We need a new product for the big toy company we supply: a palm-sized indoor quadcopter for children from eight up. Each propeller gets a guard that lights up in its own colour, so the child can see which way the craft is pointing. It needs a small camera in the nose that sends live pictures to a phone and tilts by hand from level to at least 50° down. Plan on 100,000 a year. They reopen the price every spring, so I want it under 12 dollars out of the factory, battery included and handset not, with room to come down later.

It has to fit their standard tray, which leaves 155 mm across, 165 mm lengthwise and 55 mm in height with the propellers on. Aim for 58 g ready to fly and six minutes of hovering. On half a battery it should still lift 1.4 times its own weight, otherwise it feels dead. It will hit walls all day, so the propellers mustn't touch a wall that the craft bumps into. It will also fall a metre onto hard floors. That mustn't open the battery or leave sharp bits, and if a corner gets bent we want to replace that corner, not the whole craft.

It flies with the handset we already make and charges from that handset's USB lead, which gives 4.2 V at 0.5 A. The lead ends in a two-pole connector with 2.0 mm pitch, good for 9 A, and the battery has to take it. Children swap batteries themselves, so no tools and no way of putting one in backwards, and they must never get at the bare cell. It has to pass European toy safety, EN 71 and EN 62115. How you make it and who makes the parts is up to you.

The designer's answer:

**Lift against weight**

Weight decides everything else, so I start there. At 58 g each rotor carries 0.14 N in the hover, and 1.4 times that is 0.20 N. The charging lead gives 4.2 V, so the craft has one 3.7 V lithium cell.

The tray decides the propeller. With 46 mm propellers in 52 mm openings the craft comes out about 137 mm wide and 146 mm long. Propellers of 55 mm would lift more for the same power, but two openings side by side grow by 18 mm, to 155 by 164 mm. That fills the tray. I stay at 46 mm.

Brushless motors would be stronger, but each needs a three-phase driver, and the price won't carry four. Small brushed motors with gears could turn slower, at the cost of eight gears, their bearings and their noise. I choose brushed coreless motors, 7 x 20 mm, with the propeller straight on the 1 mm shaft.

At full throttle I count on 1.2 mN·m at 30,000 rpm, or 3.8 W on each shaft. The 60,000 rpm winding gives 0.58 mN·m an ampere, so it needs 1.8 V for speed and 2.1 A x 0.49 ohm = 1.0 V for current: 2.8 V. The 50,000 rpm winding of the same can would need about 3.4 V, more than I expect of a half-empty cell at full load.

The connector's 9 A is the other limit. Lamps, video and control take 0.4 A, so the controller holds the four motors to 8.6 A together and each one to 2.5 A.

In the hover I budget 15 W. Six minutes is then 1.5 Wh, and a 450 mAh cell holds 1.67 Wh. A 300 mAh cell would save weight but holds only 1.1 Wh.

The cell sits 12 mm behind the middle of the rotors: 11.5 g x 12.2 mm balances most of the camera's 2.8 g x 54 mm.

**One arm for four corners**

I could mould the arms into the lower half of the fuselage. That saves screws, but one bent arm then scraps the largest piece. Separate arms cost four screws, and a single mould serves all four corners. The rear rotors stand 6 mm higher and 3 mm further in on each side; the seats in the fuselage take that up.

The arm is an upside-down channel, 5 mm wide and 6 mm high, with the motor's leads inside. It runs 7 mm into the fuselage, drops over a boss, takes one screw and is shut in by the upper shell. Its section where it leaves the fuselage is about 13 mm³. With PP at 30 MPa and a lever of 26 mm it yields at about 15 N on the foot.

The motor goes into its pod from below, up to the roof, and four crush ribs grip it. A snap-on cover closes the channel and ends in a foot that holds the motor up when a propeller is pressed on. In the hover each motor makes about 1 W of heat, so the pod has openings at top and bottom.

**A guard that is also a lamp**

A solid ring can't hold lamps, and a strip stuck outside would be torn off. So each guard is a shallow box: a milky diffuser above and a flat tray below, with a strip of four lamps standing on edge between conical pins. Two screws close it.

A guard hung on the arm alone would put every knock into the pod. I trap both its roots between the fuselage shells and hook them behind the lower shell's wall. Two struts and an open collar only steady it on the pod.

The outline stands about 7 mm or more outside the blade tips. The front guards droop outward by 7.5° and the rear ones rise by 8°. Left and right are mirror images and front and rear differ, so the guards need eight different mouldings. That is the dearest decision in tooling.

**What a child can open**

A loose cell behind a door would be cheaper, but then a child can touch it. Instead the cell, its plug and a foam pad are shut in a case whose lid is welded down ultrasonically. The case has no slots for air, and a low wall inside each latch keeps pins out.

The pack pushes up under the belly, over four guides that fill its corners, and hangs on two latches, 8 and 6 mm wide, so it won't latch backwards. Its plug enters the craft's socket on the same stroke, and the charging lead fits that plug.

**The nose**

A servo for the camera would add weight and price for a setting that a child makes once. The camera sits in a 23 mm ball on two 3 mm pins. O-rings of 1 mm cord are squeezed to 0.8 mm between ball and cheeks and keep the setting. Stops end the travel at level and at 60° down.

**Materials and moulds**

At 100,000 a year every plastic piece earns a steel injection mould. There are 19 different mouldings. The shells and the ball are ABS, 0.9 to 1.05 mm thick, for stiffness and for screws. The arms, guards, propellers and battery case, which have to snap, bend or take knocks, are PP, with most walls 0.7 to 1 mm thick. The window is smoked acrylic.

Walls lean 0.6 to 1° and the edges of notches lean 3°, so that most openings form between the two mould halves. Only the arm needs slides, two of them, for the slots in the pod's sides. The foam pads are die-cut. Motors, cell, camera, video board, lamp strips, connectors, O-rings and screws are bought.

**Wires and order of work**

Motor leads run inside the arms and lamp leads through the guards' wide roots. They end in two kinds of plug on the flight board, so a lamp can't be plugged in as a motor. The camera's ribbon leaves the ball with slack for the tilt.

1. Tape the video board into the lower shell.
2. Build each guard on the bench, then its corner: motor into the arm, guard onto the pod, cover last. Drop it in and screw it down.
3. Lay in the ball and latch its ribbon while the video board is still open from above.
4. Fit the flight board with the battery socket and plug everything in.
5. Close the upper shell with three screws from below.
6. Press on the propellers, matching one dot or two under the blade to those under the guard.
7. Push up the welded pack.

For a bent corner, take off the pack, three screws and the upper shell, then one more screw and two plugs. At the rear left, first lift out the battery socket, whose leads cross the arm.

**Where it stands against the brief**

- **Tray, 155 x 165 x 55 mm:** met, at about 137 x 146 x 48 mm.
- **58 g:** missed. Mouldings and lamps without the ball come to 33.9 g, motors 13, cell 11.5, camera ball 2.8, boards and small parts 5.2 and leads 1.5: about 68 g. The chips on the flight board aren't in that yet and must be weighed. The guards alone take 10.6 g. The trays and the belly already have windows to save weight. The 10 g too much is nearly a whole set of guards, so trimming won't find it: will the buyer take about 68 g, plus the grilles named below, if lift and flight time pass their tests?
- **1.4 times the weight at half charge:** to be tested. From 3.8 W a shaft, rotors that are 45 to 55 % efficient lift 92 to 105 g, which is 1.35 to 1.54 times 68 g without the grilles. Even 105 g is 1.4 times only 75 g, so all eight grilles together may weigh 7 g at most, and less if they cost lift. With the full 7 g the range falls to 1.23 to 1.40, so I expect a miss unless the craft gets lighter or the propellers larger. Thrust must be measured before the moulds are cut. Thinner blades would help, but I keep them at 0.7 to 0.85 mm so that they fill.
- **Six minutes:** to be tested. It takes 90 % of the cell and leaves little reserve, and what the grilles cost in power isn't in the 15 W yet. With 7 g of them it is missed: 15 W x (75/68)^1.5 is about 17 W, or 1.7 Wh, more than the cell holds. Either weight comes off or the cell must grow.
- **Propellers off the wall:** met by the outline for upright walls, up to about 40° of bank, as long as the guard doesn't give; a bump test must show how much of the 7 mm is left. The front blades turn about 7 mm above the outer edge of their guards, so a finger or a curtain can reach them from above. From below, a finger reaches all four propellers through the open rings. Each guard must get a light grille over its propeller, down to the rim and fitted once the propeller is pressed on, and another under it, both too close for a child's finger. That costs weight, lift and tooling, so thrust has to be measured with the grilles on.
- **A colour for each guard:** met, with amber, green, violet and teal lamps.
- **Our handset, and pictures on a phone:** to be tested. The flight board has a radio receiver and the video board sends by Wi-Fi, but both still have to be paired and tried.
- **Camera tilt of 50°:** met, with 60°.
- **Fall of a metre:** to be tested. Landing on one foot brings 0.67 J, and at 15 N that would need 45 mm of give, so I expect a bent arm. PP should bend without splintering. The pack's weld and latches must hold too, and the ABS shells and acrylic window mustn't leave sharp edges; whatever cracks needs a thicker wall.
- **Replaceable corner:** met, with four screws and two plugs.
- **Charging lead:** to be tested. Pitch and rating match, but the lead itself still has to be tried on the pack.
- **No tools or wrong way round for the pack:** met, since the latches work by hand and the 8 mm one can't enter the other's 6.3 mm slot.
- **No access to the cell:** met by the welded lid, provided that its weld survives the fall. The price is that a worn cell means a new pack. Case and lid have no slots for air, because a pin fits even a slot of 1.2 mm. The latches need 1 mm slits beside them and gaps of about 2 mm to the lid, which would also let a pin or a bent wire through to the cell. So a wall 6.5 mm high stands on the case's floor inside each latch, and the lid's skirt and rear rib reach 1.5 mm down behind these walls, about 0.15 mm away. The walls end 2 mm above the latches' roots, where the latches hardly move, so they can still bend. A test has to show that the cell stays cool without slots and that gas from a failing cell still gets out.
- **EN 71 and EN 62115:** missed, since a child's finger still reaches the turning blades. For the grilles I have to work out how close their bars must stand, how the upper one clears the hub and is held on a sloping guard, and how all eight stay within 7 g. The craft goes to the test with its grilles on.
- **12 dollars:** not costed. Brushed motors without gears, one arm for all corners and snap-on covers serve it; the eight guard mouldings and the grilles work against it. Before release I need prices for parts, moulds and assembly at 100,000 a year, which will also show what room is left to come down.

One more weak spot: full throttle on a nearly empty cell may drop the supply to about 2.9 V. The flight circuits should bear that, but the picture may cut out. That stays open: the controller must ease the throttle before the supply sinks so low, or the video board needs its own converter.

I haven't yet put the grilles into the model that follows. I won't release it without them, nor before the buyer has answered on the weight.

design.py (build123d, millimetres) builds the pieces and their assembly, and ends with product, the parts list, where each made piece names the folder of its shop programs. Its other words: bodies: what moves as one, the first standing still; joins: how the copies of a body hold; joints: a tree, each at 0 in the pose drawn; holds_by: the pair that keeps a setting, or hand, or load; flexible: thin and springy; stops: copies that meet at the end of a range; followers: pushed along until they touch; cables: drawn only; order: each copy with the way it comes from, and how far; show: about six seconds of the product at work; limbs: a latch, tab or flap that bends as part of its piece; yearly: how many are made in a year; spec: the ratings, loads, sizes and flows of such a product; drives: what moves each axis; tools: tool points with their payload; balances: it walks, flies, swims or balances. Part 1 of 3:

FILE: design.py
"""Toy quadcopter with lit guards. The nose points to -y, the craft's left side to +x."""

import functools
import math
from collections import namedtuple

from build123d import *


WALL = 0.9  # ABS pieces
THIN = 0.7  # PP pieces
DRAFT = 1.0
RIB_DRAFT = 0.6  # ribs, posts and bores
SHUT_OFF = 3.0  # edges of notches and windows, along which the mould's halves shut on each other
CORNER_R, ROOT_R = WALL / 2, 0.3  # inside corners of the ABS pieces: between walls, and at the roots of posts and ribs
GAP = 0.15  # between mouldings that key into each other

# Self-tapping screws 1.4 x 5, and 1.4 x 4 in the guards
SCREW_D, SCREW_L, GUARD_SCREW_L, HEAD_D, HEAD_H = 1.4, 5, 4, 2.7, 1.16
PILOT_D, PILOT_DEPTH, CLEAR_D, BOSS_D, WELL_D = 1.1, 4.9, 1.6, 3.0, 3.2

# Fuselage
PARTING, BELLY = 23.5, 16
FLOOR = BELLY + WALL
NOSE_Y, TAIL_Y = -63, 53
RECESS_X, RECESS_Y, RECESS_R, BROW_R = 9.3, -39.6, 4, 0.4
SIDE = [(RECESS_X, NOSE_Y), (13.7, -57.5), (14.8, -36), (11.2, TAIL_Y)]
TAIL_R, TAIL_KNEE, NOSE_R, NOSE_KNEE, DECK_EDGE_R, BELLY_EDGE_R = 2, 30, 10, 31.5, 0.8, 0.8
CHIN = [(NOSE_Y, 22.5), (-57, 18.3), (-47, BELLY)]
# y, height of the crown, half width and height of the deck's edge, lean of the shoulder
ROOF = [(-65, 32.4, 12.3, 29.6, 22), (-55, 38.5, 12.2, 35.7, 22), (-45, 43.0, 11.3, 40.3, 20), (-35, 45.8, 10.6, 43.7, 19),
        (-25, 47.2, 10.3, 45.8, 18), (-15, 47.6, 10.1, 46.6, 18), (-5, 47.5, 9.8, 46.7, 18), (5, 46.9, 9.4, 46.2, 19),
        (15, 45.8, 8.9, 45.2, 21), (25, 44.3, 8.3, 43.7, 25), (35, 42.3, 7.7, 41.8, 31), (45, 39.9, 7.1, 39.4, 37), (55, 37.3, 6.5, 36.8, 42)]
FIN, FIN_T = [(25.5, 43.4), (35, 47.6), (45, 45.8), (46.4, 39.2)], 2
SEAM, SEAM_W, SEAM_DEPTH = [(0, -12.8), (9.8, -13.4), (11.8, -13.4)], 0.3, 0.2  # panel line across the deck
SEAM_LEDGE = [(11.8, -13.2, 41.3), (12.5, -15.2, 39.2), (12.6, -26, 38.6)]  # and along the shoulder
CHEEK_POCKET = [(10.2, -58.8), (12.7, -56.5), (12.7, -49), (11.4, -47), (10.2, -47)]
BUTTON_Y, BUTTON_Z, BUTTON_R, NECK_W, TONGUE_ROOT, SLIT = -1.5, 47.3, 4.3, 5.4, 7, 0.5
SIGN_R, SIGN_W, SIGN_GAP, SIGN_BAR = 2.8, 0.4, 3.4, 4
BUTTON_POST_D, BUTTON_PLAY, BUTTON_TURN, NECK_T = 2.2, 0.2, 2.9, 0.65
WELLS = [(-28.5, 41), (28, 38), (43.5, 34.4)]  # y and top of the shell screws' wells
RIM_KEY_Y = 0.7  # ribs that locate the upper shell
BELLY_VENTS, VENT_W, VENT_L = [-21, -18, -15], 1.2, 12
# Windows in the floor over the battery, which lighten it and let the cooling air out: x0, x1, y0, y1
OUTLETS = [(-5, 5, -6.5, -1.5), (-7, 7, 12, 24), (-9.5, -3.8, 40.5, 46.3), (5.5, 11, 5, 10.5), (-11, -5.5, 5, 10.5), (3.8, 10, 25.5, 31.5), (-10, -3.8, 25.5, 31.5)]

# Rotors. Heights are those of the front pair; the rear pair stands higher by its lift.
OPENING_R = 26
POD_R, POD_BORE_R, POD_BOTTOM, POD_WIDEST, POD_TOP, POD_ROOF = 5.45, 4.5, 3, 23.3, 27, 0.8
POD_WINDOW_W, POD_WINDOW_Z, POD_SLOT_W, POD_SLOT_Z, POD_OPENINGS = 2.6, 24.2, 2.8, 10.5, (-90, 0, 90)
POD_SILL = 4.8  # lower end of the two side slots, over which the foot hooks
LUG_ANGLE, LUG_W, LUG_Z = 40, 2, 20.2
POD_BARB, POD_BARB_W, POD_BARB_Z = 0.55, 2.2, 12  # ramp on the pod, over which the guard's collar snaps
CRUSH_R, CRUSH_W, CRUSH_Z, CRUSH_LEAD, CRUSH_ANGLES = 3.4, 0.9, 14, 3, (45, 135, 225, 315)  # ribs that grip the motor
ARM_W, ARM_TOP, ARM_BOTTOM, ARM_ROOT, CHANNEL_W, ARM_EDGE_R = 5, 26, 20, -27.1, 3.0, 1.6
ARM_COLLAR, ARM_COLLAR_T = 0.6, 0.9
# The arm runs on into the fuselage at its full section, and drops over its screw's boss between two cheeks
TENON_X, ARM_END, END_WALL, ARM_SCREW_X, ARM_BOSS_D, SCREW_PAD_T, CHEEK_H, ARM_PLAY = -28, -33.3, 0.75, -31, 2.85, 1.5, 3.5, 0.05
SPINE = [(ARM_ROOT, ARM_BOTTOM), (-7.3, ARM_BOTTOM), (-6.9, 11), (-5.4, 8), (-5.2, POD_BOTTOM)]  # seam of the wire cover
SPINE_R, COVER_T, CLIPS, CLIP_W, CLIP_TOP = 2, 0.8, (-17.5, -11.5), 1.2, 24.5
CLIP_PAD = (3, 1.4, 0.4)  # raised field between the clip's prongs
FOOT_R, FOOT_H, FOOT_PLAY, FOOT_BARB, FOOT_HOOK_W, CLIP_BARB = 2.8, 1.6, 0.05, 0.55, 2.4, 0.5
FOOT_CATCH = POD_SILL + 0.25  # the foot's barbs have this room to click in over their sills
MOTOR_D, MOTOR_L, SHAFT_D, SHAFT_L = 7, 20, 1, 6  # 720 coreless motor
MOTOR_TOP = POD_TOP - POD_ROOF
MOTOR_BOTTOM = MOTOR_TOP - MOTOR_L
HUB_R, HUB_Z, HUB_H, NECK_R, NECK_Z, BORE_D = 4, 34, 4, 1.6, 27.8, 0.95
# radius, leading and trailing edge across the blade, height of the leading edge over the hub's centre, fall to the trailing edge, thickness
BLADE = [(2.6, 1.2, -2.2, 0.2, 2.8, 0.85), (6.7, 2.1, -4.7, 0.3, 3.7, 0.8), (10.8, 2.4, -5.9, 0.3, 3.6, 0.8), (14.8, 2.4, -5.5, 0.3, 2.7, 0.8),
         (18.9, 2.1, -4.1, 0.2, 1.6, 0.75), (21.4, 1.7, -2.9, 0.1, 1.0, 0.75), (22.9, 1.0, -1.6, 0, 0.5, 0.7)]
# share of the chord, and of the thickness there: a round nose, and a body that stays at the least wall until it tapers
AEROFOIL = [(0, 0), (0.06, 0.75), (0.2, 1), (0.5, 1), (0.75, 1), (0.88, 0.85), (1, 0)]
BLADE_EDGE, CAMBER = 0.25, 0.07
# One dot under each blade and under the guard marks a clockwise rotor, two an anticlockwise one
DOTS, DOT_D, DOT_H, DOT_PITCH = {-1: 1, 1: 2}, 1.0, 0.3, 2.2

# Guards, drawn for the left side about the rotor's axis
GUARD_WALL, GUARD_EDGE_R, MOUTH_R = THIN, 1.2, 0.8
STRUT_ANGLE, STRUT_T, STRUT_H = 60, 1.0, 2.8
COLLAR_Z, COLLAR_H, COLLAR_T, COLLAR_WRAP, COLLAR_GRIP = 18.8, 4.2, 0.9, 220, 0.03
HOOK_H, HOOK_LEAD = 2.2, 0.4
ROOT_REACH = 18  # the roots' notches end this far inboard of the rotor's axis, clear of the fuselage
BOSS_DOWN, SEAT_DOWN = 4.6, 5.3  # end of a screw's boss and seat of its head, under the face
TRAY_RING_R, TRAY_RIM = 29.2, 1.4  # what the tray's windows leave
STRIP_R, STRIP_W, STRIP_T, STRIP_END, LAMPS, LAMP_PITCH, LAMP = 28.8, 2.5, 0.2, 9, 4, 80, (0.6, 1.6, 0.8)
STRIP_PIN_D, STRIP_PIN_H, STRIP_PIN_TAPER, STRIP_PIN_SPREAD = 1.35, 1.8, 10, 7  # three cones at each lamp
# x, y, lift: the rotor; top, rise, rake, depth: the guard's face, its slopes outward and aft, and its thickness; corners: x, y, radius;
# wide, narrow: where each root ends, across and along; hooks: x0, x1, y0, y1 under each root; lead: its place along the wide root;
# lamp: angle of the first; windows: their sectors
Rotor = namedtuple("Rotor", "x y lift top rise rake depth corners wide narrow screws hooks lead lamp windows")
FRONT = Rotor(36.5, -36, 0, 30.5, -7.5, 1, 5.6, ((-30, 36.4, 0), (29, 29.3, 14), (33, -43, 17), (-20, -26.6, 4), (-30, -10, 0)),
              (-24.8, 13), (-25.5, -12.5), ((21.8, 23.3), (20.5, -27.5)), ((-24.7, -23.6, 17, 22), (-25.4, -24.1, -17.3, -13.3)),
              28, -126, ((-96, -59), (-48, -21), (19, 41), (53, 87), (91, 123)))
REAR = Rotor(33.5, 36, 6, 39.2, 8, -4, 4.8, ((-30, -35.2, 0), (-30, 4.5, 0), (-18.5, 30, 10), (37.8, 39.6, 10.5), (25, -29.4, 13)),
             (-22.9, -14.3), (-24.9, 12.6), ((20.5, -24.3), (27, 28)), ((-22.8, -21.8, -26.5, -20.5), (-24.8, -23.3, 13.7, 15.4)),
             -29.5, -115, ((-124, -100), (-96, -56), (11, 41), (51, 92), (96, 122)))
TAIL_RIB = (7, 48.6)  # inner end and front face of the rib that braces the rear guard's narrow riser
# name, rotor, side, hand (1 anticlockwise from above), angle of the blades, colour of the lamps
Station = namedtuple("Station", "name rotor side hand blades lamps")
STATIONS = [Station("front left", FRONT, 1, -1, 63, "Amber"), Station("front right", FRONT, -1, 1, 130, "Green"),
            Station("rear left", REAR, 1, 1, 135, "Violet"), Station("rear right", REAR, -1, -1, 37, "Teal")]
FL, FR, RL, RR = STATIONS

# Camera ball, drawn about its centre
BALL_Y, BALL_Z, BALL_R, BALL_FLAT, BALL_FACE, TILT = -54, 27.5, 11.5, 8.5, -9.5, 60
BALL_WALL, BALL_FRONT_WALL = 1.05, 1.0  # two halves, with a seam through the pins
WINDOW_D, WINDOW_T, WINDOW_SEAT, WINDOW_CROWN, BEZEL_W = 11.6, 1.0, 0.8, 0.3, 0.7
GATE_FLAT = 0.4  # at the bottom of the window's edge, where it keeps the gate's vestige off the seat
PIN_D, PIN_END, PIN_PLAY, RING_CORD = 3, 10.8, 0.3, 1  # O-ring 3 x 1
BALL_POST_Z, PEG_D, PEG_L, STOP_W, TONGUE_W, STOP_R, STOP_OUT = 7.3, 1.0, 2, 2, 6, 12, 13
BARREL_D, BARREL_L, SENSOR, CAMERA_PCB = 6, 5, (8, 2.6), (9, 0.8)
CAMERA_PAD, CAMERA_POST_D, CAMERA_GAP = (4, 4, 1.5), 2.4, 1
RIBBON_X, RIBBON_Z, RIBBON_SLOT, UPPER_STOP_X = 1.6, -3.2, (3, 1.2), -1.8

# Battery pack: the cell and its plug are shut in a case with a welded lid, which pushes up under the belly
CASE_SIDE, CASE_BOTTOM, CASE_R, CASE_EDGE_R = [(12, -10.5), (11.1, 50)], 0.8, 2.5, 1.5
CASE_NOTCHES, NOTCH_W = [(-5, 8), (18, 10)], 4.5
LATCH_WIDTHS = (8, 6)  # front and rear; unequal, so that the pack fits one way only
LATCH_T, LATCH_ROOT, LATCH_SLIT, LATCH_PLAY, BARB, BARB_H, HOOK_CHAMFER = 1.4, 6, 1.0, 0.2, 0.8, 2, 0.6
GUIDE_X, GUIDE_DEEP, GUIDE_H, GUIDE_LEAD = 7.4, 2.9, 5.7, 1.2  # four blades under the belly, which fill the case's corners
SKID_X, SKID_Y, SKID_W = 8, (28, 45), 0.8
CELL, CELL_Y = (20, 37, 9), 12.2  # 902035 pouch cell, 2 longer with its protection board
CELL_Z = CASE_BOTTOM + THIN
LID_Z, LID_T, LID_BAY, SKIRT_Z, FENCE_X = CELL_Z + CELL[2] + 1.4, 0.75, 3.2, 6.5, 7.2  # 1.4 is left for swelling
CELL_PLAY, LID_TONGUE_INSET = 0.5, 0.2  # the lid's tongues stand this far off the cell, and this far behind the case's outside
WELD_LANDS, WELD_SHEAR, WELD_SINK = ((0, 6), (31.5, 46.8)), 0.3, 0.3  # the lid's shear joint: its stretches along each side, interference and depth
LID_RIB_H, LID_RIB_T = 5.4, 0.8  # under the lid's rear edge, as deep as the skirt
BAFFLE_Z = 8  # top of the walls inside the latches, which overlap the lid's skirt and rib and keep pins from the cell
CELL_PAD, VIDEO_TAPE, BARO_PAD, PAD_R = (10, 18, 2), (10, 12, 1), (6, 6, 10), 1
RIBBON_CLAMP, CLAMP_AT, RIBBON_T = (6, 5, 1), (6, -25), 0.3
# Battery plug and socket, with their poles 2 apart along y
POWER_AT, POWER_Z, POWER_BODY, POWER_PLUG, POWER_OUT, POWER_PITCH = (5.5, 43.4), 20, (4.5, 5.9, 7), (3.3, 4.7, 8), 3.5, 2
POWER_FLANGE, POWER_EAR, PRONG_X = 1, 1.1, (6.4, 8)
POWER_PLUG_Z = POWER_Z - POWER_BODY[2] - POWER_OUT

# Boards
BOARD, BOARD_Y, BOARD_Z, BOARD_R = (20, 38, 0.8), -1, 29, 1.5
BOARD_TOP = BOARD_Z + BOARD[2]
BOARD_SCREWS, BOARD_PEGS, BOARD_HOLE_D = [(7.3, -4.5), (-7.3, 2.5)], [(-7.3, -4.5), (7.3, 2.5)], 1.7
BOARD_RESTS, REST_D = [(side * 8.7, BOARD_Y + way * 17.9) for side in (1, -1) for way in (1, -1)], 1.6  # under the corners, where the plugs push
SOCKET_X, SOCKET_PITCH, SOCKET_W, SOCKET_H, PIN_HOLE_D = 7.6, 1.25, 3.2, 4.2, 0.5  # Molex PicoBlade 53047
PLUG_SINK, PLUG_L, PLUG_GRIP, PIN_OFFSET = 3.2, 4.4, 0.04, 0.45
MOTOR_SOCKET, MOTOR_PLUG, MOTOR_PITCH, MOTOR_SOCKET_X = (4.2, 4.5, 1.55), (3, 3.5, 1.2), 1.2, 7  # Molex Pico-EZmate 78171
MOTOR_SOCKET_Y, LAMP_SOCKET_Y = {FRONT.y: -17.2, REAR.y: 15.2}, {FRONT.y: -11.1, REAR.y: 9.1}
VIDEO_SOCKET, BARO_AT, POWER_PADS, POWER_HOLE_D, AERIAL_AT, AERIAL_HOLE_D = (0, -17.4), (0, 11.2), [(3.4, 15.8), (-3.4, 15.8)], 1.1, (-7.8, -1), 0.6
SWITCH, SWITCH_H, STEM_D, STEM_Z, SWITCH_TRAVEL = (4.5, 4.5, 3.4), 7, 2.5, (2, 2.6), 0.2  # TL3305C
VIDEO, VIDEO_Y, SHIELD, SHIELD_Y = (11, 20, 0.8), 5, (9, 11, 1.6), 2.5
RIBBON_SOCKET, RIBBON_SOCKET_X = (4.6, 3, 1.2), 3  # with a flap that shuts from above
BARO_PAD_Z = BOARD_TOP + 0.4  # the pad's dry face is pressed 0.55 onto the barometer's lid


def tan(degrees):
    return math.tan(math.radians(degrees))


def polar(radius, degrees):
    return radius * math.cos(math.radians(degrees)), radius * math.sin(math.radians(degrees))


def mirrored(points):
    """A left half outline, closed by its right half."""
    return [*points, *((-x, y) for x, y in reversed(points) if x)]


def half_width(y):
    (x0, y0), (x1, y1) = SIDE[2:]
    return x0 + (x1 - x0) * (y - y0) / (y1 - y0)


def outline(corners, inset=0.0):
    """A polygon of (x, y) or (x, y, radius) corners, moved inward by inset."""
    turn = math.copysign(1, sum(a[0] * b[1] - b[0] * a[1] for a, b in zip(corners, [*corners[1:], corners[0]])))
    corners, points = corners[::int(turn)], []
    for before, here, after in zip([corners[-1], *corners], corners, [*corners[1:], corners[0]]):
        a, b = ((Vector(*q[:2]) - Vector(*p[:2])).normalized().rotate(Axis.Z, 90) for p, q in ((before, here), (here, after)))
        points.append(Vector(*here[:2]) + (a + b) * (inset / (1 + a.dot(b))))
    with BuildSketch() as sketch:
        Polygon(*points, align=None)
        for point, corner in zip(points, corners):
            if len(corner) > 2 and corner[2]:
                fillet(sketch.vertices().sort_by_distance(point)[0], max(corner[2] - inset, 0.3))
    return sketch.face()


def rectangle(x0, x1, y0, y1, radius=0):
    return [(x0, y0, radius), (x1, y0, radius), (x1, y1, radius), (x0, y1, radius)]


def drafted(corners, z0, z1, level, angle=DRAFT, inset=0.0):
    """A prism from z0 to z1 that has the outline at level, and narrows upward by angle."""
    with BuildPart() as prism:
        extrude(outline(corners, inset).moved(Location((0, 0, z0))), z1 - z0, dir=(0, 0, 1))
        if angle:
            draft([f for f in prism.faces() if abs(f.normal_at().Z) < 0.5], Plane.XY.offset(level), angle)
    return prism.part


def post(x, y, d, z0, z1, level=None, angle=RIB_DRAFT):
    """A round post or hole from z0 to z1 that is d across at level (its top), and narrows upward by angle."""
    level = z1 if level is None else level
    r0, r1 = (d / 2 + (level - z) * tan(angle) for z in (z0, z1))
    base = Plane((x, y, z0))
    return Solid.make_cone(r0, r1, z1 - z0, base) if angle else Solid.make_cylinder(d / 2, z1 - z0, base)


def across(corners, width, plane=Plane.YZ, inset=0.0):
    """A side view, extruded to both sides of its plane."""
    with BuildPart() as prism:
        extrude(plane * outline(corners, inset), width / 2, both=True)
    return prism.part


def corners_of(part):
    """The edges at which two faces meet at an angle."""
    normals = {}
    for face in part.faces():
        for edge in face.edges():
            normals.setdefault(edge, []).append(face.normal_at(edge @ 0.5))
    return [edge for edge, pair in normals.items() if pair[0].get_angle(pair[-1]) > 10]


# ---------------------------------------------------------------- skin of the fuselage

PLAN = [(x, y, TAIL_R if y == TAIL_Y else 0) for x, y in mirrored(SIDE)]
RECESS = [(-RECESS_X, NOSE_Y - 5), (RECESS_X, NOSE_Y - 5), (RECESS_X, RECESS_Y, RECESS_R), (-RECESS_X, RECESS_Y, RECESS_R)]
CABIN = rectangle(-20, 20, RECESS_Y - 1, TAIL_Y + 5)


@functools.cache
def roof(inset=0.0):
    """Deck and shoulders, lofted from nose to tail."""
    with BuildPart() as body:
        for y, crown, half, edge, lean in ROOF:
            x, z = half - inset * tan(45 - lean / 2), edge - inset
            foot = (x + (z - BELLY) * tan(lean), BELLY)
            with BuildSketch(Plane.XZ.offset(-y)) as section:
                with BuildLine():
                    ThreePointArc((x, z), (0, crown - inset), (-x, z))
                    Polyline((-x, z), (-foot[0], BELLY), foot, (x, z))
                make_face()
                fillet(section.vertices().group_by(Axis.Y)[-1], max(DECK_EDGE_R - inset, 0.4))
        loft()
    return body.part


def scallop(rotor, side, z0, z1, angle, inset=0.0):
    """The guard's opening, where it runs on through the side of the fuselage."""
    return post(side * rotor.x, rotor.y, 2 * (OPENING_R + inset), z0, z1, PARTING, angle)


def side_view(inset=0.0):
    """Rounds the cheeks about the ball, and leans the top of the tail."""
    return across([(NOSE_Y - 0.6, BELLY), (TAIL_Y + 0.3, BELLY), (TAIL_Y + 0.3, TAIL_KNEE), (TAIL_Y - 7, 52), (NOSE_Y + 21, 52), (NOSE_Y + 1, NOSE_KNEE, NOSE_R)], 40, inset=inset)


@functools.cache
def upper_room(inset=WALL):
    """The inside of the upper shell: the cabin, and a pocket in each cheek."""
    with BuildPart() as room:
        add(drafted(PLAN, PARTING - 2, 52, PARTING, inset=inset))
        add(drafted(CABIN, PARTING - 3, 53, PARTING, inset=inset), mode=Mode.INTERSECT)
        add(drafted(RECESS, BELLY, 54, PARTING, -DRAFT, -inset), mode=Mode.SUBTRACT)
        add(side_view(inset), mode=Mode.INTERSECT)
        for side in (1, -1):
            add(scallop(FRONT, side, BELLY, 53, -DRAFT, inset), mode=Mode.SUBTRACT)
            add(scallop(REAR, side, BELLY, 53, -DRAFT, inset), mode=Mode.SUBTRACT)
        fillet([e for e in corners_of(room.part) if (e @ 0.5).Y < RECESS_Y + 1 and abs((e % 0.5).Z) > 0.9], CORNER_R)
        for side in (1, -1):
            add(drafted([(side * x, y) for x, y in CHEEK_POCKET], PARTING - 2, 45, PARTING, RIB_DRAFT, inset - WALL))
        add(roof(inset), mode=Mode.INTERSECT)
    return room.part


def belly(inset=0.0):
    """Side view of the lower shell, whose chin rises to the nose."""
    return across([(NOSE_Y - 1, CHIN[0][1] + 0.7), (*CHIN[1], 12), (CHIN[2][0] + 4, BELLY - 0.9), (TAIL_Y + 5, BELLY - 0.9), (TAIL_Y + 5, 50), (NOSE_Y - 1, 50)], 40, inset=inset)


@functools.cache
def lower_room(inset=WALL, rounded=True):
    """The inside of the lower shell: the cabin, and a pocket in each cheek."""
    with BuildPart() as room:
        add(drafted(PLAN, BELLY + inset, 45, PARTING, -RIB_DRAFT, inset))
        add(drafted(CABIN, BELLY, 45, PARTING, -RIB_DRAFT, inset), mode=Mode.INTERSECT)
        add(drafted(RECESS, BELLY - 1, 46, PARTING, RIB_DRAFT, -inset), mode=Mode.SUBTRACT)
        for side in (1, -1):
            add(scallop(FRONT, side, BELLY - 1, 46, RIB_DRAFT, inset), mode=Mode.SUBTRACT)
        if rounded:
            fillet(corners_of(room.part), CORNER_R)
        for side in (1, -1):
            with BuildPart() as pocket:
                add(drafted([(side * x, y) for x, y in CHEEK_POCKET], BELLY + inset, 45, PARTING, -RIB_DRAFT, inset - WALL + GAP))
                add(belly(inset), mode=Mode.INTERSECT)
                if rounded:
                    fillet(corners_of(pocket.part), ROOT_R)
    return room.part


# ---------------------------------------------------------------- guards


def guard_plane(rotor, down=0.0):
    return Plane((0, 0, rotor.top - down), z_dir=(-tan(rotor.rise), -tan(rotor.rake), 1))


def guard_z(rotor, x, y, down=0.0):
    return rotor.top - down + x * tan(rotor.rise) + y * tan(rotor.rake)


def guard_prism(rotor, inset=0.0, opening=True, short=0.0, angle=DRAFT, level=None):
    """The guard's plan, drawn up with draft: its outline, less the opening and the bight between its roots."""
    (wide_x, wide_y), (narrow_x, narrow_y) = rotor.wide, rotor.narrow
    way, level = math.copysign(1, wide_y), level or rotor.top - rotor.depth
    wide_y, narrow_y = wide_y + way * short, narrow_y - way * short
    bight = [(-40, 50 * way), (wide_x, 50 * way), (wide_x, wide_y), (-10, wide_y), (-10, narrow_y), (narrow_x, narrow_y), (narrow_x, -50 * way), (-40, -50 * way)]
    with BuildPart() as prism:
        add(drafted(rotor.corners, BELLY, 52, level, angle, inset))
        add(drafted(bight, BELLY - 1, 53, level, -angle, -inset), mode=Mode.SUBTRACT)
        if opening:
            add(post(0, 0, 2 * (OPENING_R + inset), BELLY - 1, 53, level, -DRAFT), mode=Mode.SUBTRACT)
    return prism.part


def guard_layer(rotor, upper, lower, inset=0.0, **how):
    """The slice of the guard between two depths under its face."""
    with BuildPart() as layer:
        add(guard_prism(rotor, inset, **how))
        split(bisect_by=guard_plane(rotor, upper), keep=Keep.BOTTOM)
        if lower:
            split(bisect_by=guard_plane(rotor, lower), keep=Keep.TOP)
    return layer.part


def at_rotor(shape, rotor, side, lift=0.0):
    """A shape that is drawn about the left rotor's axis, in its place on either side."""
    shape = shape.moved(Location((rotor.x, rotor.y, lift)))
    return shape if side > 0 else shape.mirror(Plane.YZ)


def rim_edges(part, plane):
    """The edges of a guard's face: those of its opening, and those of its outline without the roots' ends."""
    face = min(part.faces(), key=lambda f: abs(plane.to_local_coords(f.center()).Z) + abs(1 - f.normal_at().dot(plane.z_dir)))
    reach = lambda e: math.hypot((e @ 0.5).X, (e @ 0.5).Y)
    curved = [e for e in face.edges() if e.geom_type != GeomType.LINE]
    mouth = [e for e in curved if reach(e) < OPENING_R + 1.2]
    ends = [v for e in curved if e not in mouth for v in (e @ 0, e @ 1)]
    return mouth, [e for e in face.edges() if e not in mouth and any(((e @ k) - v).length < 0.01 for k in (0, 1) for v in ends)]


def lead_notch(rotor):
    """The way for the lamp leads through the end of the wide root"""
    z = guard_z(rotor, rotor.wide[0], rotor.lead, rotor.depth - THIN)
    return drafted(rectangle(rotor.wide[0] - 1, rotor.wide[0] + 1.5, rotor.lead - 1.1, rotor.lead + 1.1), z - 2, z + 2.4, z + 1, SHUT_OFF)


def tray_top(rotor):
    """The tray's upper face, on which the lamp strip stands."""
    plane = guard_plane(rotor, rotor.depth - THIN)
    return Plane(plane.origin, (1, 0, tan(rotor.rise)), plane.z_dir)


def lamp_angles(rotor):
    return [rotor.lamp + k * LAMP_PITCH for k in range(LAMPS)]


def strip_pins(rotor):
    """One cone inside the strip at each lamp and two outside it, between which its own spring holds it"""
    inner, outer = STRIP_R - STRIP_PIN_D / 2, STRIP_R + STRIP_T + STRIP_PIN_D / 2
    return [polar(r, angle + turn) for angle in lamp_angles(rotor) for r, turn in ((outer, -STRIP_PIN_SPREAD), (inner, 0), (outer, STRIP_PIN_SPREAD))]


@functools.cache
def diffuser(rotor):
    with BuildPart() as part:
        add(guard_layer(rotor, 0, rotor.depth - THIN))
        fillet(rim_edges(part.part, guard_plane(rotor))[1], GUARD_EDGE_R)
        fillet(rim_edges(part.part, guard_plane(rotor))[0], MOUTH_R)
        with BuildPart(mode=Mode.SUBTRACT) as room:
            add(guard_layer(rotor, GUARD_WALL, rotor.depth + 1, GUARD_WALL, short=2))
            fillet(rim_edges(room.part, guard_plane(rotor, GUARD_WALL))[1], GUARD_EDGE_R - GUARD_WALL)
        add(lead_notch(rotor), mode=Mode.SUBTRACT)
        with BuildPart():  # ribs that keep the lamp strip down between its cones
            for angle in lamp_angles(rotor):
                add(drafted(rectangle(OPENING_R + 0.5, STRIP_R + 0.9, -THIN / 2, THIN / 2), BELLY, 52, BELLY, 0).rotate(Axis.Z, angle))
            split(bisect_by=guard_plane(rotor, GUARD_WALL - 0.1), keep=Keep.BOTTOM)
            split(bisect_by=tray_top(rotor).offset(STRIP_W + GAP), keep=Keep.TOP)
        for x, y in rotor.screws:
            z = guard_z(rotor, x, y, BOSS_DOWN)
            with BuildPart():
                add(post(x, y, BOSS_D, z, z + 6, z, -RIB_DRAFT))
                split(bisect_by=guard_plane(rotor, THIN / 2), keep=Keep.BOTTOM)
            add(post(x, y, PILOT_D, z - 1, guard_z(rotor, x, y, THIN + 0.1), angle=0), mode=Mode.SUBTRACT)
    return part.part


def strut_line(rotor, angle):
    """Lower edge of a strut, by radius and height, from the collar up to the tray."""
    under = lambda r: guard_z(rotor, *polar(r, angle), rotor.depth)
    start = COLLAR_Z + rotor.lift + 0.4
    return [(POD_R + 0.4, start), (OPENING_R, under(OPENING_R) - STRUT_H + THIN - 0.2), (OPENING_R + 2.6, under(OPENING_R + 2.6) + 0.2)]


def pod_radius(z):
    return POD_R - (POD_WIDEST - z) * tan(RIB_DRAFT)


@functools.cache
def tray(rotor):
    bottom = COLLAR_Z + rotor.lift
    with BuildPart() as part:
        add(guard_layer(rotor, rotor.depth - THIN, rotor.depth))
        with BuildSketch(Plane.XY.offset(BELLY)):  # windows that lighten the corners
            for first, last in rotor.windows:
                add(outline([(0, 0), polar(60, first), polar(60, last)]))
            add(outline(rotor.corners, TRAY_RIM), mode=Mode.INTERSECT)
            Circle(TRAY_RING_R, mode=Mode.SUBTRACT)
            with Locations([tuple(tray_top(rotor).from_local_coords(pin))[:2] for pin in strip_pins(rotor)]):
                Circle(STRIP_PIN_D / 2 + 0.3, mode=Mode.SUBTRACT)
        extrude(amount=35, dir=(0, 0, 1), mode=Mode.SUBTRACT)
        for angle in (STRUT_ANGLE, -STRUT_ANGLE):
            (r0, z0), (r1, z1), (r2, z2) = strut_line(rotor, angle)
            add(across([(r0, z0), (r1, z1), (r2, z2), (r1 + 0.2, z1 + STRUT_H), (r0, z0 + STRUT_H)], STRUT_T, Plane.XZ).rotate(Axis.Z, angle))
        with BuildPart():  # collar that clasps the pod
            add(post(0, 0, 2 * (POD_R + COLLAR_T), bottom, bottom + COLLAR_H, bottom, RIB_DRAFT))
            add(post(0, 0, 2 * (pod_radius(COLLAR_Z) - COLLAR_GRIP), bottom - 1, bottom + 6, bottom, -RIB_DRAFT), mode=Mode.SUBTRACT)
            mouth = [(0, 0), polar(12, COLLAR_WRAP / 2), (-12, 0), polar(12, -COLLAR_WRAP / 2)]
            add(drafted(mouth, bottom - 1, bottom + 6, bottom, -DRAFT), mode=Mode.SUBTRACT)
            for angle in (LUG_ANGLE, -LUG_ANGLE):
                add(lug(GAP / 2, 3).moved(Location((0, 0, rotor.lift), (0, 0, angle))), mode=Mode.SUBTRACT)
        for x, y in rotor.screws:
            top, floor, seat = (guard_z(rotor, x, y, down) for down in (rotor.depth - THIN - 0.5, BOSS_DOWN, SEAT_DOWN))
            add(post(x, y, BOSS_D + 2 * (GAP + THIN), seat, top, angle=0))
            add(post(x, y, BOSS_D + 2 * GAP, floor, top + 1, angle=0), mode=Mode.SUBTRACT)
            add(post(x, y, HEAD_D + 2 * GAP, seat - 2, seat, angle=0), mode=Mode.SUBTRACT)
            add(post(x, y, CLEAR_D, seat - 1, top, angle=0), mode=Mode.SUBTRACT)
        for x, y in strip_pins(rotor):
            add(tray_top(rotor) * post(x, y, STRIP_PIN_D, -0.3, STRIP_PIN_H, 0, STRIP_PIN_TAPER))
        for x0, x1, y0, y1 in rotor.hooks:  # hooks behind the shell's wall
            z = guard_z(rotor, (x0 + x1) / 2, (y0 + y1) / 2, rotor.depth)
            with BuildPart() as hook:
                add(drafted(rectangle(x0, x1, y0, y1), z - HOOK_H, z + THIN / 2, z, 0))
                chamfer(hook.edges().group_by(Axis.Z)[0].sort_by(Axis.X)[-1], HOOK_LEAD)
    return part.part


def marked_tray(rotor, side, hand):
    """The tray for one side, with the dots of its rotor's hand underneath."""
    with BuildPart() as part:
        add(tray(rotor))
        for k in range(DOTS[hand]):
            x, y = OPENING_R + 2, k * DOT_PITCH
            z = guard_z(rotor, x, y, rotor.depth)
            add(post(x, y, DOT_D, z - DOT_H, z + THIN / 2, angle=0))
    return handed(part.part, side)


def lamp_strip(rotor):
    """Straight flexible strip with four lamps, which stands square on the tray and is bent round the opening"""
    angles = lamp_angles(rotor)
    with BuildPart() as part:
        with BuildSketch(tray_top(rotor)):
            Circle(STRIP_R + STRIP_T)
            Circle(STRIP_R, mode=Mode.SUBTRACT)
            add(outline([(0, 0), polar(60, angles[-1] + STRIP_END), (-80, 0), polar(60, angles[0] - STRIP_END)]), mode=Mode.SUBTRACT)
        extrude(amount=STRIP_W)
        with Locations(tray_top(rotor).offset(STRIP_W / 2)):
            with PolarLocations(STRIP_R + (STRIP_T * 1.5 + LAMP[0]) / 2, LAMPS, rotor.lamp, LAMPS * LAMP_PITCH):
                Box(LAMP[0] + STRIP_T / 2, *LAMP[1:])
    return part.part


def handed(shape, side):
    with BuildPart() as part:
        add(shape)
        if side < 0:
            mirror(about=Plane.YZ, mode=Mode.REPLACE)
    return part.part


def make_front_left_diffuser():
    return handed(diffuser(FRONT), 1)


def make_front_right_diffuser():
    return handed(diffuser(FRONT), -1)


def make_rear_left_diffuser():
    return handed(diffuser(REAR), 1)


def make_rear_right_diffuser():
    return handed(diffuser(REAR), -1)


def make_front_left_tray():
    return marked_tray(FL.rotor, FL.side, FL.hand)


def make_front_right_tray():
    return marked_tray(FR.rotor, FR.side, FR.hand)


def make_rear_left_tray():
    return marked_tray(RL.rotor, RL.side, RL.hand)


def make_rear_right_tray():
    return marked_tray(RR.rotor, RR.side, RR.hand)


def make_amber_lamp_strip():
    return handed(lamp_strip(FRONT), 1)


def make_green_lamp_strip():
    return handed(lamp_strip(FRONT), -1)


def make_violet_lamp_strip():
    return handed(lamp_strip(REAR), 1)


def make_teal_lamp_strip():
    return handed(lamp_strip(REAR), -1)


# ---------------------------------------------------------------- arms and rotors


def lug(grow=0.0, over=0.0):
    """A key on the pod, which clocks and stops the guard's collar."""
    half = LUG_W / 2 + grow
    corners = [(-half, LUG_Z, half - 0.1), (half, LUG_Z, half - 0.1), (half, POD_WIDEST + over), (-half, POD_WIDEST + over)]
    return across(corners, 1.2 + 2 * over).moved(Location((POD_R + 0.2, 0, 0)))


def arm_section(grow=0.0, bottom=ARM_BOTTOM, edge=ARM_EDGE_R):
    """The arm seen from its root, with draft from its widest line."""
    half, radius = ARM_W / 2 + grow, edge + grow
    low, high = (half - abs(z - POD_WIDEST) * tan(RIB_DRAFT) for z in (bottom, ARM_TOP + grow))
    return [(-low, bottom), (low, bottom), (half, POD_WIDEST), (high, ARM_TOP + grow, radius), (-high, ARM_TOP + grow, radius), (-half, POD_WIDEST)]


def along_arm(corners, x0, x1):
    return across(corners, x1 - x0).moved(Location(((x0 + x1) / 2, 0, 0)))


def collar_view():
    """Side view of the collar at the arm's root, with draft from its widest line."""
    x, lean = -OPENING_R + 2 * GAP, 5 * tan(RIB_DRAFT)
    inner = [(x + lean, POD_WIDEST - 5), (x, POD_WIDEST), (x + lean, POD_WIDEST + 5)]
    return across([*inner, *((2 * x + ARM_COLLAR_T - u, z) for u, z in reversed(inner))], 10, Plane.XZ)


def spine(down=0.0, width=16):
    """All that lies above and outboard of the cover's seam, or of its outer face."""
    corners = [(ARM_END - 9, ARM_BOTTOM), (*SPINE[1], SPINE_R), *SPINE[2:], (SPINE[-1][0], -3), (9, -3), (9, 32), (ARM_END - 9, 32)]
    with BuildPart() as prism:
        with BuildSketch(Plane.XZ) as view:
            add(outline([c[:2] for c in corners], -down))
            fillet(view.vertices().sort_by_distance(SPINE[1])[0], SPINE_R - down)
        extrude(amount=width / 2, both=True)
    return prism.part


@functools.cache
def arm_room(grow=0.0):
    """The pod's bore and the wire channel"""
    low, high = (CHANNEL_W / 2 + grow + (POD_WIDEST - z) * tan(RIB_DRAFT) for z in (0, ARM_TOP))
    top = ARM_TOP - POD_ROOF + grow
    with BuildPart() as room:
        seat = POD_BOTTOM + FOOT_H
        add(post(0, 0, 2 * (POD_BORE_R + grow), 0, seat, angle=0))
        add(post(0, 0, 2 * (POD_BORE_R + grow), seat, MOTOR_TOP + grow, seat))
        with BuildPart():
            add(along_arm([(-low, 0), (low, 0), (high, top, 0.6), (-high, top, 0.6)], ARM_END, -2))
            split(bisect_by=Plane((ARM_END + END_WALL - grow, 0, ARM_TOP - SCREW_PAD_T), z_dir=(1, 0, -tan(RIB_DRAFT))))
            add(drafted(rectangle(ARM_END, ARM_SCREW_X + BOSS_D / 2, -ARM_W, ARM_W), ARM_TOP - SCREW_PAD_T + grow, ARM_TOP, ARM_TOP, 0), mode=Mode.SUBTRACT)
    return room.part


def pod_slot():
    """The outboard slot, which is open to the pod's mouth."""
    low = POD_SLOT_W / 2 + POD_SLOT_Z * tan(DRAFT)
    return along_arm([(-low, 0), (low, 0), (POD_SLOT_W / 2, POD_SLOT_Z, 0.6), (-POD_SLOT_W / 2, POD_SLOT_Z, 0.6)], 3, 7)


def side_slot(side, reach=7):
    """A slot in the pod's side, which ends in a sill for the foot's hook."""
    half = POD_SLOT_W / 2
    low = half + (POD_SLOT_Z - POD_SILL) * tan(DRAFT)
    return along_arm([(-low, POD_SILL), (low, POD_SILL), (half, POD_SLOT_Z, 0.6), (-half, POD_SLOT_Z, 0.6)], POD_BORE_R - 0.5, reach).rotate(Axis.Z, 90 * side)


def pod_window(angle):
    low, high = (POD_WINDOW_W / 2 + (z - MOTOR_TOP) * tan(SHUT_OFF) for z in (POD_WINDOW_Z, POD_TOP + 1))
    with BuildPart() as window:
        add(along_arm([(-low, POD_WINDOW_Z, low - 0.1), (low, POD_WINDOW_Z, low - 0.1), (high, POD_TOP + 1), (-high, POD_TOP + 1)], 3, 7))
        split(bisect_by=Plane((3.3, 0, POD_TOP), z_dir=(1, 0, tan(SHUT_OFF))))
    return window.part.rotate(Axis.Z, angle)


def pod_flat():
    """A flat behind the guard's collar, down which the mould reaches the top of the barb"""
    z, half = COLLAR_Z - GAP, POD_BARB_W / 2 + 0.1
    with BuildPart() as flat:
        add(drafted(rectangle(POD_BORE_R, POD_R + 2, -half, half), z, POD_WINDOW_Z + 1, z, -SHUT_OFF))
        split(bisect_by=Plane((pod_radius(z) - 0.15, 0, z), z_dir=(1, 0, tan(RIB_DRAFT))))
    return flat.part


def at_clips(section, length):
    """A section across the arm, at each of the cover's four prongs."""
    return [along_arm([(side * y, z) for y, z in section], x - length / 2, x + length / 2) for x in CLIPS for side in (1, -1)]


def clip_windows(top, grow=0.0):
    """The way through the cover for the steel that forms the underside of each hook"""
    inner, outer, half = ARM_W / 2 - CLIP_BARB - GAP, ARM_W / 2 + 0.05 + grow, (CLIP_W - 0.2) / 2
    blade = drafted(rectangle(-half, half, inner, ARM_W), ARM_BOTTOM - 2, top, POD_WIDEST + GAP, SHUT_OFF).split(Plane.XZ.offset(-outer))
    return [blade.moved(Location((x, 0, 0), (0, 0, turn))) for x in CLIPS for turn in (0, 180)]


@functools.cache
def make_arm():
    """Arm and motor pod, drawn as the front left one."""
    with BuildPart() as part:
        with BuildSketch(Plane.XZ) as profile:
            Polygon((0, POD_BOTTOM), (pod_radius(POD_BOTTOM), POD_BOTTOM), (POD_R, POD_WIDEST), (POD_R - 0.1, POD_TOP), (0, POD_TOP), align=None)
            fillet(profile.vertices().sort_by_distance((POD_R, POD_TOP))[0], 0.6)
        revolve(axis=Axis.Z)
        with BuildPart():  # the arm, and the web that it sends down the pod
            add(along_arm(arm_section(bottom=POD_BOTTOM), TENON_X, -3))
            add(along_arm(arm_section(bottom=POD_BOTTOM, edge=0.4), ARM_END, TENON_X))
            split(bisect_by=Plane((ARM_END, 0, POD_WIDEST), z_dir=(1, 0, tan(DRAFT))))
            with BuildPart():
                add(along_arm(arm_section(ARM_COLLAR), ARM_END, -3))
                add(collar_view(), mode=Mode.INTERSECT)
            add(spine(), mode=Mode.INTERSECT)
        add(arm_room(), mode=Mode.SUBTRACT)
        with BuildPart():  # crush ribs, with a lead-in, that grip the upper 9 of the can
            for angle in CRUSH_ANGLES:
                rib = drafted(rectangle(CRUSH_R - 0.3, POD_BORE_R + 0.3, -CRUSH_W / 2, CRUSH_W / 2), CRUSH_Z, MOTOR_TOP + 0.2, MOTOR_TOP, -RIB_DRAFT)
                add(rib.rotate(Axis.Z, angle))
            with BuildSketch(Plane.XZ):
                grip = [(CRUSH_R + (MOTOR_TOP - z) * tan(RIB_DRAFT), z) for z in (CRUSH_Z + CRUSH_LEAD, POD_TOP)]
                Polygon((0, CRUSH_Z), (CRUSH_R + 0.5, CRUSH_Z), *grip, (0, POD_TOP), align=None)
            revolve(axis=Axis.Z, mode=Mode.SUBTRACT)
        add(along_arm(rectangle(-ARM_W / 2 - CLIP_PAD[2], ARM_W / 2 + CLIP_PAD[2], POD_WIDEST - CLIP_PAD[1], POD_WIDEST), *(sum(CLIPS) / 2 + way * CLIP_PAD[0] / 2 for way in (-1, 1))) - arm_room(0.2))
        for angle in (LUG_ANGLE, -LUG_ANGLE):
            add(lug().rotate(Axis.Z, angle))
        floor = ARM_W / 2 - CLIP_BARB  # ledges for the cover's hooks
        add(at_clips([(floor, POD_WIDEST), (ARM_W, POD_WIDEST), (ARM_W, ARM_TOP + 1), (floor - 0.05, ARM_TOP + 1)], CLIP_W), mode=Mode.SUBTRACT)
        z, wall = COLLAR_Z - GAP, pod_radius(COLLAR_Z)
        add(across([(wall - 0.4, POD_BARB_Z), (wall - 0.2, POD_BARB_Z), (wall + POD_BARB, z - 0.8), (wall + POD_BARB, z), (wall - 0.4, z)], POD_BARB_W, Plane.XZ))
        add(pod_flat(), mode=Mode.SUBTRACT)
        add([pod_slot(), side_slot(1), side_slot(-1), *(pod_window(angle) for angle in POD_OPENINGS)], mode=Mode.SUBTRACT)
        add(post(0, 0, 2 * NECK_R + 0.8, MOTOR_TOP - 1, POD_TOP + 1, angle=0), mode=Mode.SUBTRACT)
        add(post(ARM_SCREW_X, 0, CLEAR_D, ARM_TOP - SCREW_PAD_T - 1, ARM_TOP + 1, angle=0), mode=Mode.SUBTRACT)
    return part.part


def foot_windows(top):
    """The way through the foot's flange for the steel that forms the underside of each barb"""
    half = FOOT_HOOK_W / 2 + 0.1
    return drafted(rectangle(-half, half, -POD_R - 1, POD_R + 1), 0, top, FOOT_CATCH, SHUT_OFF) - post(0, 0, 2 * (POD_BORE_R - FOOT_PLAY), 0, top, angle=0)

@functools.cache
def make_arm_cover():
    """Shuts the wire channel, clips to the arm's sides, and ends in the foot, which hooks into the pod and holds the motor up."""
    under, side = ARM_BOTTOM - COVER_T, ARM_W / 2 + 0.05
    with BuildPart() as part:
        add(along_arm(arm_section(bottom=POD_BOTTOM - COVER_T), ARM_ROOT, -3))
        add(spine(COVER_T), mode=Mode.INTERSECT)
        add(spine(), mode=Mode.SUBTRACT)
        add(drafted(rectangle(CLIPS[0] - CLIP_W / 2 - COVER_T, CLIPS[1] + CLIP_W / 2 + COVER_T, -side - COVER_T, side + COVER_T, 0.4), under, ARM_BOTTOM, under, 0))
        for way in (1, -1):
            with BuildSketch(Plane.XZ.offset(way * (side + COVER_T / 2))) as clip:
                with Locations([(x, (under + CLIP_TOP) / 2 + 0.2) for x in CLIPS]):
                    Trapezoid(CLIP_W, CLIP_TOP - under - 0.4, 90 - DRAFT)
                fillet(clip.vertices().group_by(Axis.Y)[-1], 0.45)
                with Locations((sum(CLIPS) / 2, ARM_BOTTOM + 0.4)):
                    Rectangle(CLIPS[1] - CLIPS[0], 1.6)
            extrude(amount=COVER_T / 2, both=True)
        z = POD_WIDEST + GAP  # hooks
        add(at_clips([(side - CLIP_BARB, z), (side + 0.1, z), (side + 0.1, z + 0.8), (side - CLIP_BARB, z + 0.3)], CLIP_W - 0.3))
        add(clip_windows(ARM_BOTTOM), mode=Mode.SUBTRACT)
        with BuildSketch(Plane.XZ):  # foot and plug
            flange, plug = pod_radius(POD_BOTTOM), POD_BORE_R - FOOT_PLAY
            Polygon((0, 0), (FOOT_R - 0.8, 0), (FOOT_R, POD_BOTTOM - COVER_T), (flange, POD_BOTTOM - COVER_T), (flange, POD_BOTTOM), (plug, POD_BOTTOM),
                    (plug, POD_BOTTOM + FOOT_H - 0.3), (plug - 0.3, POD_BOTTOM + FOOT_H), (plug - COVER_T, POD_BOTTOM + FOOT_H), (plug - COVER_T, POD_BOTTOM),
                    (FOOT_R - 0.4, POD_BOTTOM), (FOOT_R - 1.2, COVER_T), (0, COVER_T), align=None)
        revolve(axis=Axis.Z)
        add(drafted(rectangle(SPINE[-1][0] - 0.3, -4, -ARM_W / 2 + 0.3, ARM_W / 2 - 0.3), POD_BOTTOM - COVER_T, POD_BOTTOM, POD_BOTTOM, 0))
        add(drafted(rectangle(-POD_BORE_R - 0.3, -3, -CHANNEL_W / 2, CHANNEL_W / 2), POD_BOTTOM, MOTOR_BOTTOM, POD_BOTTOM, 0), mode=Mode.SUBTRACT)
        with BuildPart():  # two stools under the motor, each with a barb over its sill
            with BuildSketch(Plane.XZ):
                catch, tip = FOOT_CATCH, POD_BORE_R + FOOT_BARB
                Polygon((FOOT_R - 0.1, POD_BOTTOM - 0.2), (plug, POD_BOTTOM - 0.2), (plug, catch), (tip, catch), (tip, catch + 0.3), (plug - 0.1, MOTOR_BOTTOM),
                        (FOOT_R, MOTOR_BOTTOM), align=None)
            revolve(axis=Axis.Z)
            add(drafted(rectangle(-FOOT_HOOK_W / 2, FOOT_HOOK_W / 2, -POD_R, POD_R), 0, MOTOR_BOTTOM, POD_BOTTOM, RIB_DRAFT), mode=Mode.INTERSECT)
        tie = [(FOOT_R - 1.2, COVER_T - 0.2), (FOOT_R + 0.2, POD_BOTTOM - 0.2), (FOOT_R + 0.2, MOTOR_BOTTOM - 0.8)]  # web from stool to stool
        with BuildPart():
            add(across(mirrored(tie), 2 * COVER_T))
            add(drafted(rectangle(-COVER_T / 2, COVER_T / 2, -POD_R, POD_R), 0, MOTOR_BOTTOM, MOTOR_BOTTOM, RIB_DRAFT), mode=Mode.INTERSECT)
        add(foot_windows(POD_BOTTOM), mode=Mode.SUBTRACT)
    return part.part


def camber(row, hand, share, lift=0.0):
    """A point of a blade's section, at a share of the chord from the leading edge, and lift over the camber line."""
    lead, trail, height, fall = row[1:5]
    chord = lead - trail
    return hand * (lead - share * chord), HUB_Z + height - share * fall + 4 * CAMBER * chord * share * (1 - share) + lift * math.hypot(1, fall / chord)


def propeller(hand):
    """Two cambered, thin-edged blades on a domed hub; hand is 1 for anticlockwise from above, -1 for clockwise."""
    with BuildPart() as blade:
        for row in BLADE:
            back, face = ([camber(row, hand, share, way * max(full * row[5], BLADE_EDGE) / 2) for share, full in AEROFOIL] for way in (1, -1))
            with BuildSketch(Plane.YZ.offset(row[0])):
                with BuildLine():
                    Spline(*back)
                    Line(back[-1], face[-1])
                    Spline(*face[::-1])
                    Line(face[0], back[0])
                make_face()
        loft()
        y, z = camber(BLADE[1], hand, 0.5)
        for k in range(DOTS[hand]):
            add(post(BLADE[1][0] + k * DOT_PITCH, y, DOT_D, z - BLADE[1][5] / 2 - DOT_H, z, angle=0))
    with BuildPart() as part:
        with BuildSketch(Plane.XZ):
            with BuildLine():
                CenterArc((0, HUB_Z), HUB_R, 0, 90)
                Polyline((0, HUB_Z + HUB_R), (0, HUB_Z - HUB_H), (HUB_R + HUB_H * tan(RIB_DRAFT), HUB_Z - HUB_H), (HUB_R, HUB_Z))
            make_face()
        revolve(axis=Axis.Z)
        with PolarLocations(0, 2):
            add(blade.part)
        with BuildSketch(Plane.XZ) as hollow:
            inside = HUB_R - THIN
            Polygon((NECK_R - 0.07, HUB_Z - HUB_H - 1), (inside + 0.06, HUB_Z - HUB_H - 1), (inside, HUB_Z + 0.6), (NECK_R, HUB_Z + 2.6), align=None)
        revolve(axis=Axis.Z, mode=Mode.SUBTRACT)
        add(post(0, 0, 2 * NECK_R - 0.2, NECK_Z, HUB_Z - HUB_H + 0.5, NECK_Z, -RIB_DRAFT))
        add(post(0, 0, BORE_D, NECK_Z, MOTOR_TOP + SHAFT_L, angle=0), mode=Mode.SUBTRACT)  # 0.05 tight on the 1 mm shaft
        chamfer(part.edges().group_by(Axis.Z)[0].sort_by(SortBy.RADIUS)[0], 0.3)
    return part.part


# Each diagonal has its own hand, so that the rotors' torques cancel.


def make_clockwise_propeller():
    return propeller(-1)


def make_anticlockwise_propeller():
    return propeller(1)


def make_motor_can():
    with BuildPart() as part:
        add(post(0, 0, MOTOR_D, MOTOR_BOTTOM, MOTOR_TOP, angle=0))
        chamfer(part.edges().sort_by(Axis.Z)[-1], 0.4)
        add(post(0, 0, SHAFT_D + 0.04, MOTOR_BOTTOM + 2, MOTOR_TOP, angle=0), mode=Mode.SUBTRACT)
    return part.part


def make_motor_shaft():
    with BuildPart() as part:
        add(post(0, 0, SHAFT_D, MOTOR_BOTTOM + 2, MOTOR_TOP + SHAFT_L, angle=0))
        chamfer(part.edges().sort_by(Axis.Z)[-1], 0.15)
    return part.part


# ---------------------------------------------------------------- shells


@functools.cache
def root_way(rotor, root, down, grow):
    """All that lies under one of a guard's roots, from a depth below its face. It widens downward"""
    top = guard_z(rotor, *root)
    inset = (top - rotor.top + rotor.depth) * tan(DRAFT) - grow
    with BuildPart() as way:
        add(guard_layer(rotor, down, None, inset, opening=False, angle=SHUT_OFF, level=top))
        add(drafted(rectangle(-40, -ROOT_REACH, *sorted((0, math.copysign(50, root[1])))), BELLY - 1, 53, top, SHUT_OFF), mode=Mode.INTERSECT)
    return way.part


def root_notches(rotor, side):
    """The notches in the upper shell for a guard's two roots."""
    return [at_rotor(root_way(rotor, root, -GAP, GAP), rotor, side) for root in (rotor.wide, rotor.narrow)]


def arm_notch(rotor, side, reach=0.5):
    """The notch in the upper shell for an arm, to a reach inside the guard's opening. The arm's collar hides its leaning edges."""
    top = ARM_TOP + ARM_PLAY
    low, high = (ARM_W / 2 + GAP + (top - ARM_EDGE_R - z) * tan(SHUT_OFF) for z in (10, top))
    notch = along_arm([(-low, 10), (low, 10), (high, top, ARM_EDGE_R), (-high, top, ARM_EDGE_R)], TENON_X + 0.25, -OPENING_R + reach)
    return at_rotor(notch, rotor, side, rotor.lift)


def collar_notch(side):
    """The way for a rear arm's collar through the shelf of the upper shell."""
    half = ARM_W / 2 + ARM_COLLAR + GAP
    return at_rotor(drafted(rectangle(-OPENING_R + 0.25, -OPENING_R + 7, -half, half), PARTING - 1, PARTING + 2, PARTING, -RIB_DRAFT), REAR, side)


def pin_slot(side, grow=0.0):
    """The slot in a cheek for the ball's pin."""
    half = (PIN_D + PIN_PLAY) / 2 + grow
    out, up = polar(half, SHUT_OFF)
    low = out + (BALL_Z + up - PARTING + 2) * tan(SHUT_OFF)
    with BuildPart() as slot:
        with BuildSketch(Plane.YZ.offset(side * (RECESS_X + 0.6))):
            with Locations((BALL_Y, BALL_Z)):
                Circle(half)
            Polygon((BALL_Y - low, PARTING - 2), (BALL_Y + low, PARTING - 2), (BALL_Y + out, BALL_Z + up), (BALL_Y - out, BALL_Z + up), align=None)
        extrude(amount=1.2, both=True)
    return slot.part


def lead_port():
    """The way for the camera's lead through the back of the recess"""
    return drafted(rectangle(RIBBON_X - RIBBON_SLOT[0] / 2, RIBBON_X + RIBBON_SLOT[0] / 2, RECESS_Y - 1, RECESS_Y + 2), PARTING - 2, PARTING + 2, PARTING + 1, SHUT_OFF)


def keyhole(grow):
    with BuildSketch() as shape:
        with Locations((0, BUTTON_Y)):
            Circle(BUTTON_R + grow)
            Rectangle(NECK_W + 2 * grow, TONGUE_ROOT - BUTTON_Y, align=(Align.CENTER, Align.MIN))
    return shape.sketch


@functools.cache
def make_upper_shell():
    with BuildPart() as part:
        add(drafted(PLAN, PARTING, 51, PARTING))
        add(side_view(), mode=Mode.INTERSECT)
        add(roof(), mode=Mode.INTERSECT)
        for side in (1, -1):
            add(scallop(FRONT, side, BELLY, 53, -DRAFT), mode=Mode.SUBTRACT)
            add(scallop(REAR, side, PARTING + WALL, 53, -DRAFT), mode=Mode.SUBTRACT)
        add(drafted(RECESS, BELLY, 53, BALL_Z, -DRAFT), mode=Mode.SUBTRACT)
        brow = [e for e in part.edges() if abs((e @ 0.5).X) < RECESS_X + 0.5 and (e @ 0.5).Y < RECESS_Y + 0.5 and (e @ 0.5).Z > NOSE_KNEE]
        fillet([e for e in brow if abs((e % 0.5).Z) < 0.99], BROW_R)
        with BuildPart():  # tail fin
            add(across([(FIN[0][0], FIN[0][1]), (*FIN[1], 3), (*FIN[2], 0.8), FIN[3], (FIN[3][0], 36), (FIN[0][0], 36)], FIN_T + 1))
            add(drafted(rectangle(-FIN_T / 2, FIN_T / 2, FIN[0][0] - 1, FIN[3][0] + 1), 35, 50, FIN[2][1]), mode=Mode.INTERSECT)
        add(upper_room(), mode=Mode.SUBTRACT)
        with BuildPart(mode=Mode.SUBTRACT):  # panel line and power sign
            with BuildSketch(Plane.XY.offset(PARTING + 12)):
                line = [*((-x, y) for x, y in SEAM[:0:-1]), *SEAM]
                Polygon(*line, *((x, y + SEAM_W) for x, y in reversed(line)), align=None)
                with Locations((0, BUTTON_Y)):
                    Circle(SIGN_R + SIGN_W / 2)
                    Circle(SIGN_R - SIGN_W / 2, mode=Mode.SUBTRACT)
                    Rectangle(SIGN_GAP, SIGN_BAR, align=(Align.CENTER, Align.MAX), mode=Mode.SUBTRACT)
                with Locations((0, BUTTON_Y - 1)):
                    Rectangle(SIGN_W, SIGN_BAR)
            extrude(amount=15)
            add(roof(SEAM_DEPTH), mode=Mode.SUBTRACT)
        with BuildPart(mode=Mode.SUBTRACT):
            for x, y, z in SEAM_LEDGE:
                with BuildSketch(Plane.XZ.offset(-y)):
                    with Locations((x - SEAM_W, z)):
                        Rectangle(2, 2, align=Align.MIN)
            loft(ruled=True)
            mirror(about=Plane.YZ)
        with BuildSketch(Plane.XY.offset(BUTTON_Z - 3)):  # slit round the button's tongue
            add(keyhole(SLIT))
            add(keyhole(0), mode=Mode.SUBTRACT)
        extrude(amount=5, mode=Mode.SUBTRACT)
        with BuildPart(mode=Mode.SUBTRACT):  # the tongue's neck is thinned from below, to spring
            add(drafted(rectangle(-(NECK_W + SLIT) / 2, (NECK_W + SLIT) / 2, BUTTON_Y + BUTTON_R, TONGUE_ROOT), BUTTON_Z - 3, BUTTON_Z + 1, BUTTON_Z, 0))
            add(roof(NECK_T), mode=Mode.INTERSECT)
        with BuildPart():  # button post, screw bosses, a cross for the barometer's pad, and a prong that holds the battery socket down
            add(post(0, BUTTON_Y, BUTTON_POST_D, BOARD_TOP + SWITCH_H + BUTTON_PLAY, 50, BOARD_TOP + SWITCH_H, -RIB_DRAFT))
            for y, top in WELLS:
                add(post(0, y, BOSS_D, top, 50, top, -RIB_DRAFT))
            x, y, z, reach = *BARO_AT, BARO_PAD_Z + BARO_PAD[2], BARO_PAD[0] / 2 - 0.5
            for w, l in ((reach, WALL / 2), (WALL / 2, reach)):
                add(drafted(rectangle(x - w, x + w, y - l, y + l), z, 50, z, -RIB_DRAFT))
            y, z = POWER_AT[1], POWER_Z + POWER_FLANGE + ARM_PLAY
            add(drafted(rectangle(*PRONG_X, y - WALL / 2, y + WALL / 2), z, 50, z, -RIB_DRAFT))
            add(scallop(REAR, 1, PARTING + WALL / 2, 53, -DRAFT, 0.3), mode=Mode.SUBTRACT)
            add(roof(WALL * 0.7), mode=Mode.INTERSECT)
        for y, top in WELLS:
            add(post(0, y, PILOT_D, top - 1, top + PILOT_DEPTH - 0.2, angle=0), mode=Mode.SUBTRACT)
        for side in (1, -1):
            add(pin_slot(side), mode=Mode.SUBTRACT)
            for rotor in (FRONT, REAR):
                add(root_notches(rotor, side), mode=Mode.SUBTRACT)
                add(arm_notch(rotor, side), mode=Mode.SUBTRACT)
            add(collar_notch(side), mode=Mode.SUBTRACT)
        add(lead_port(), mode=Mode.SUBTRACT)
    return part.part


CASE_PLAN = [(x, y, CASE_R) for x, y in mirrored(CASE_SIDE)]
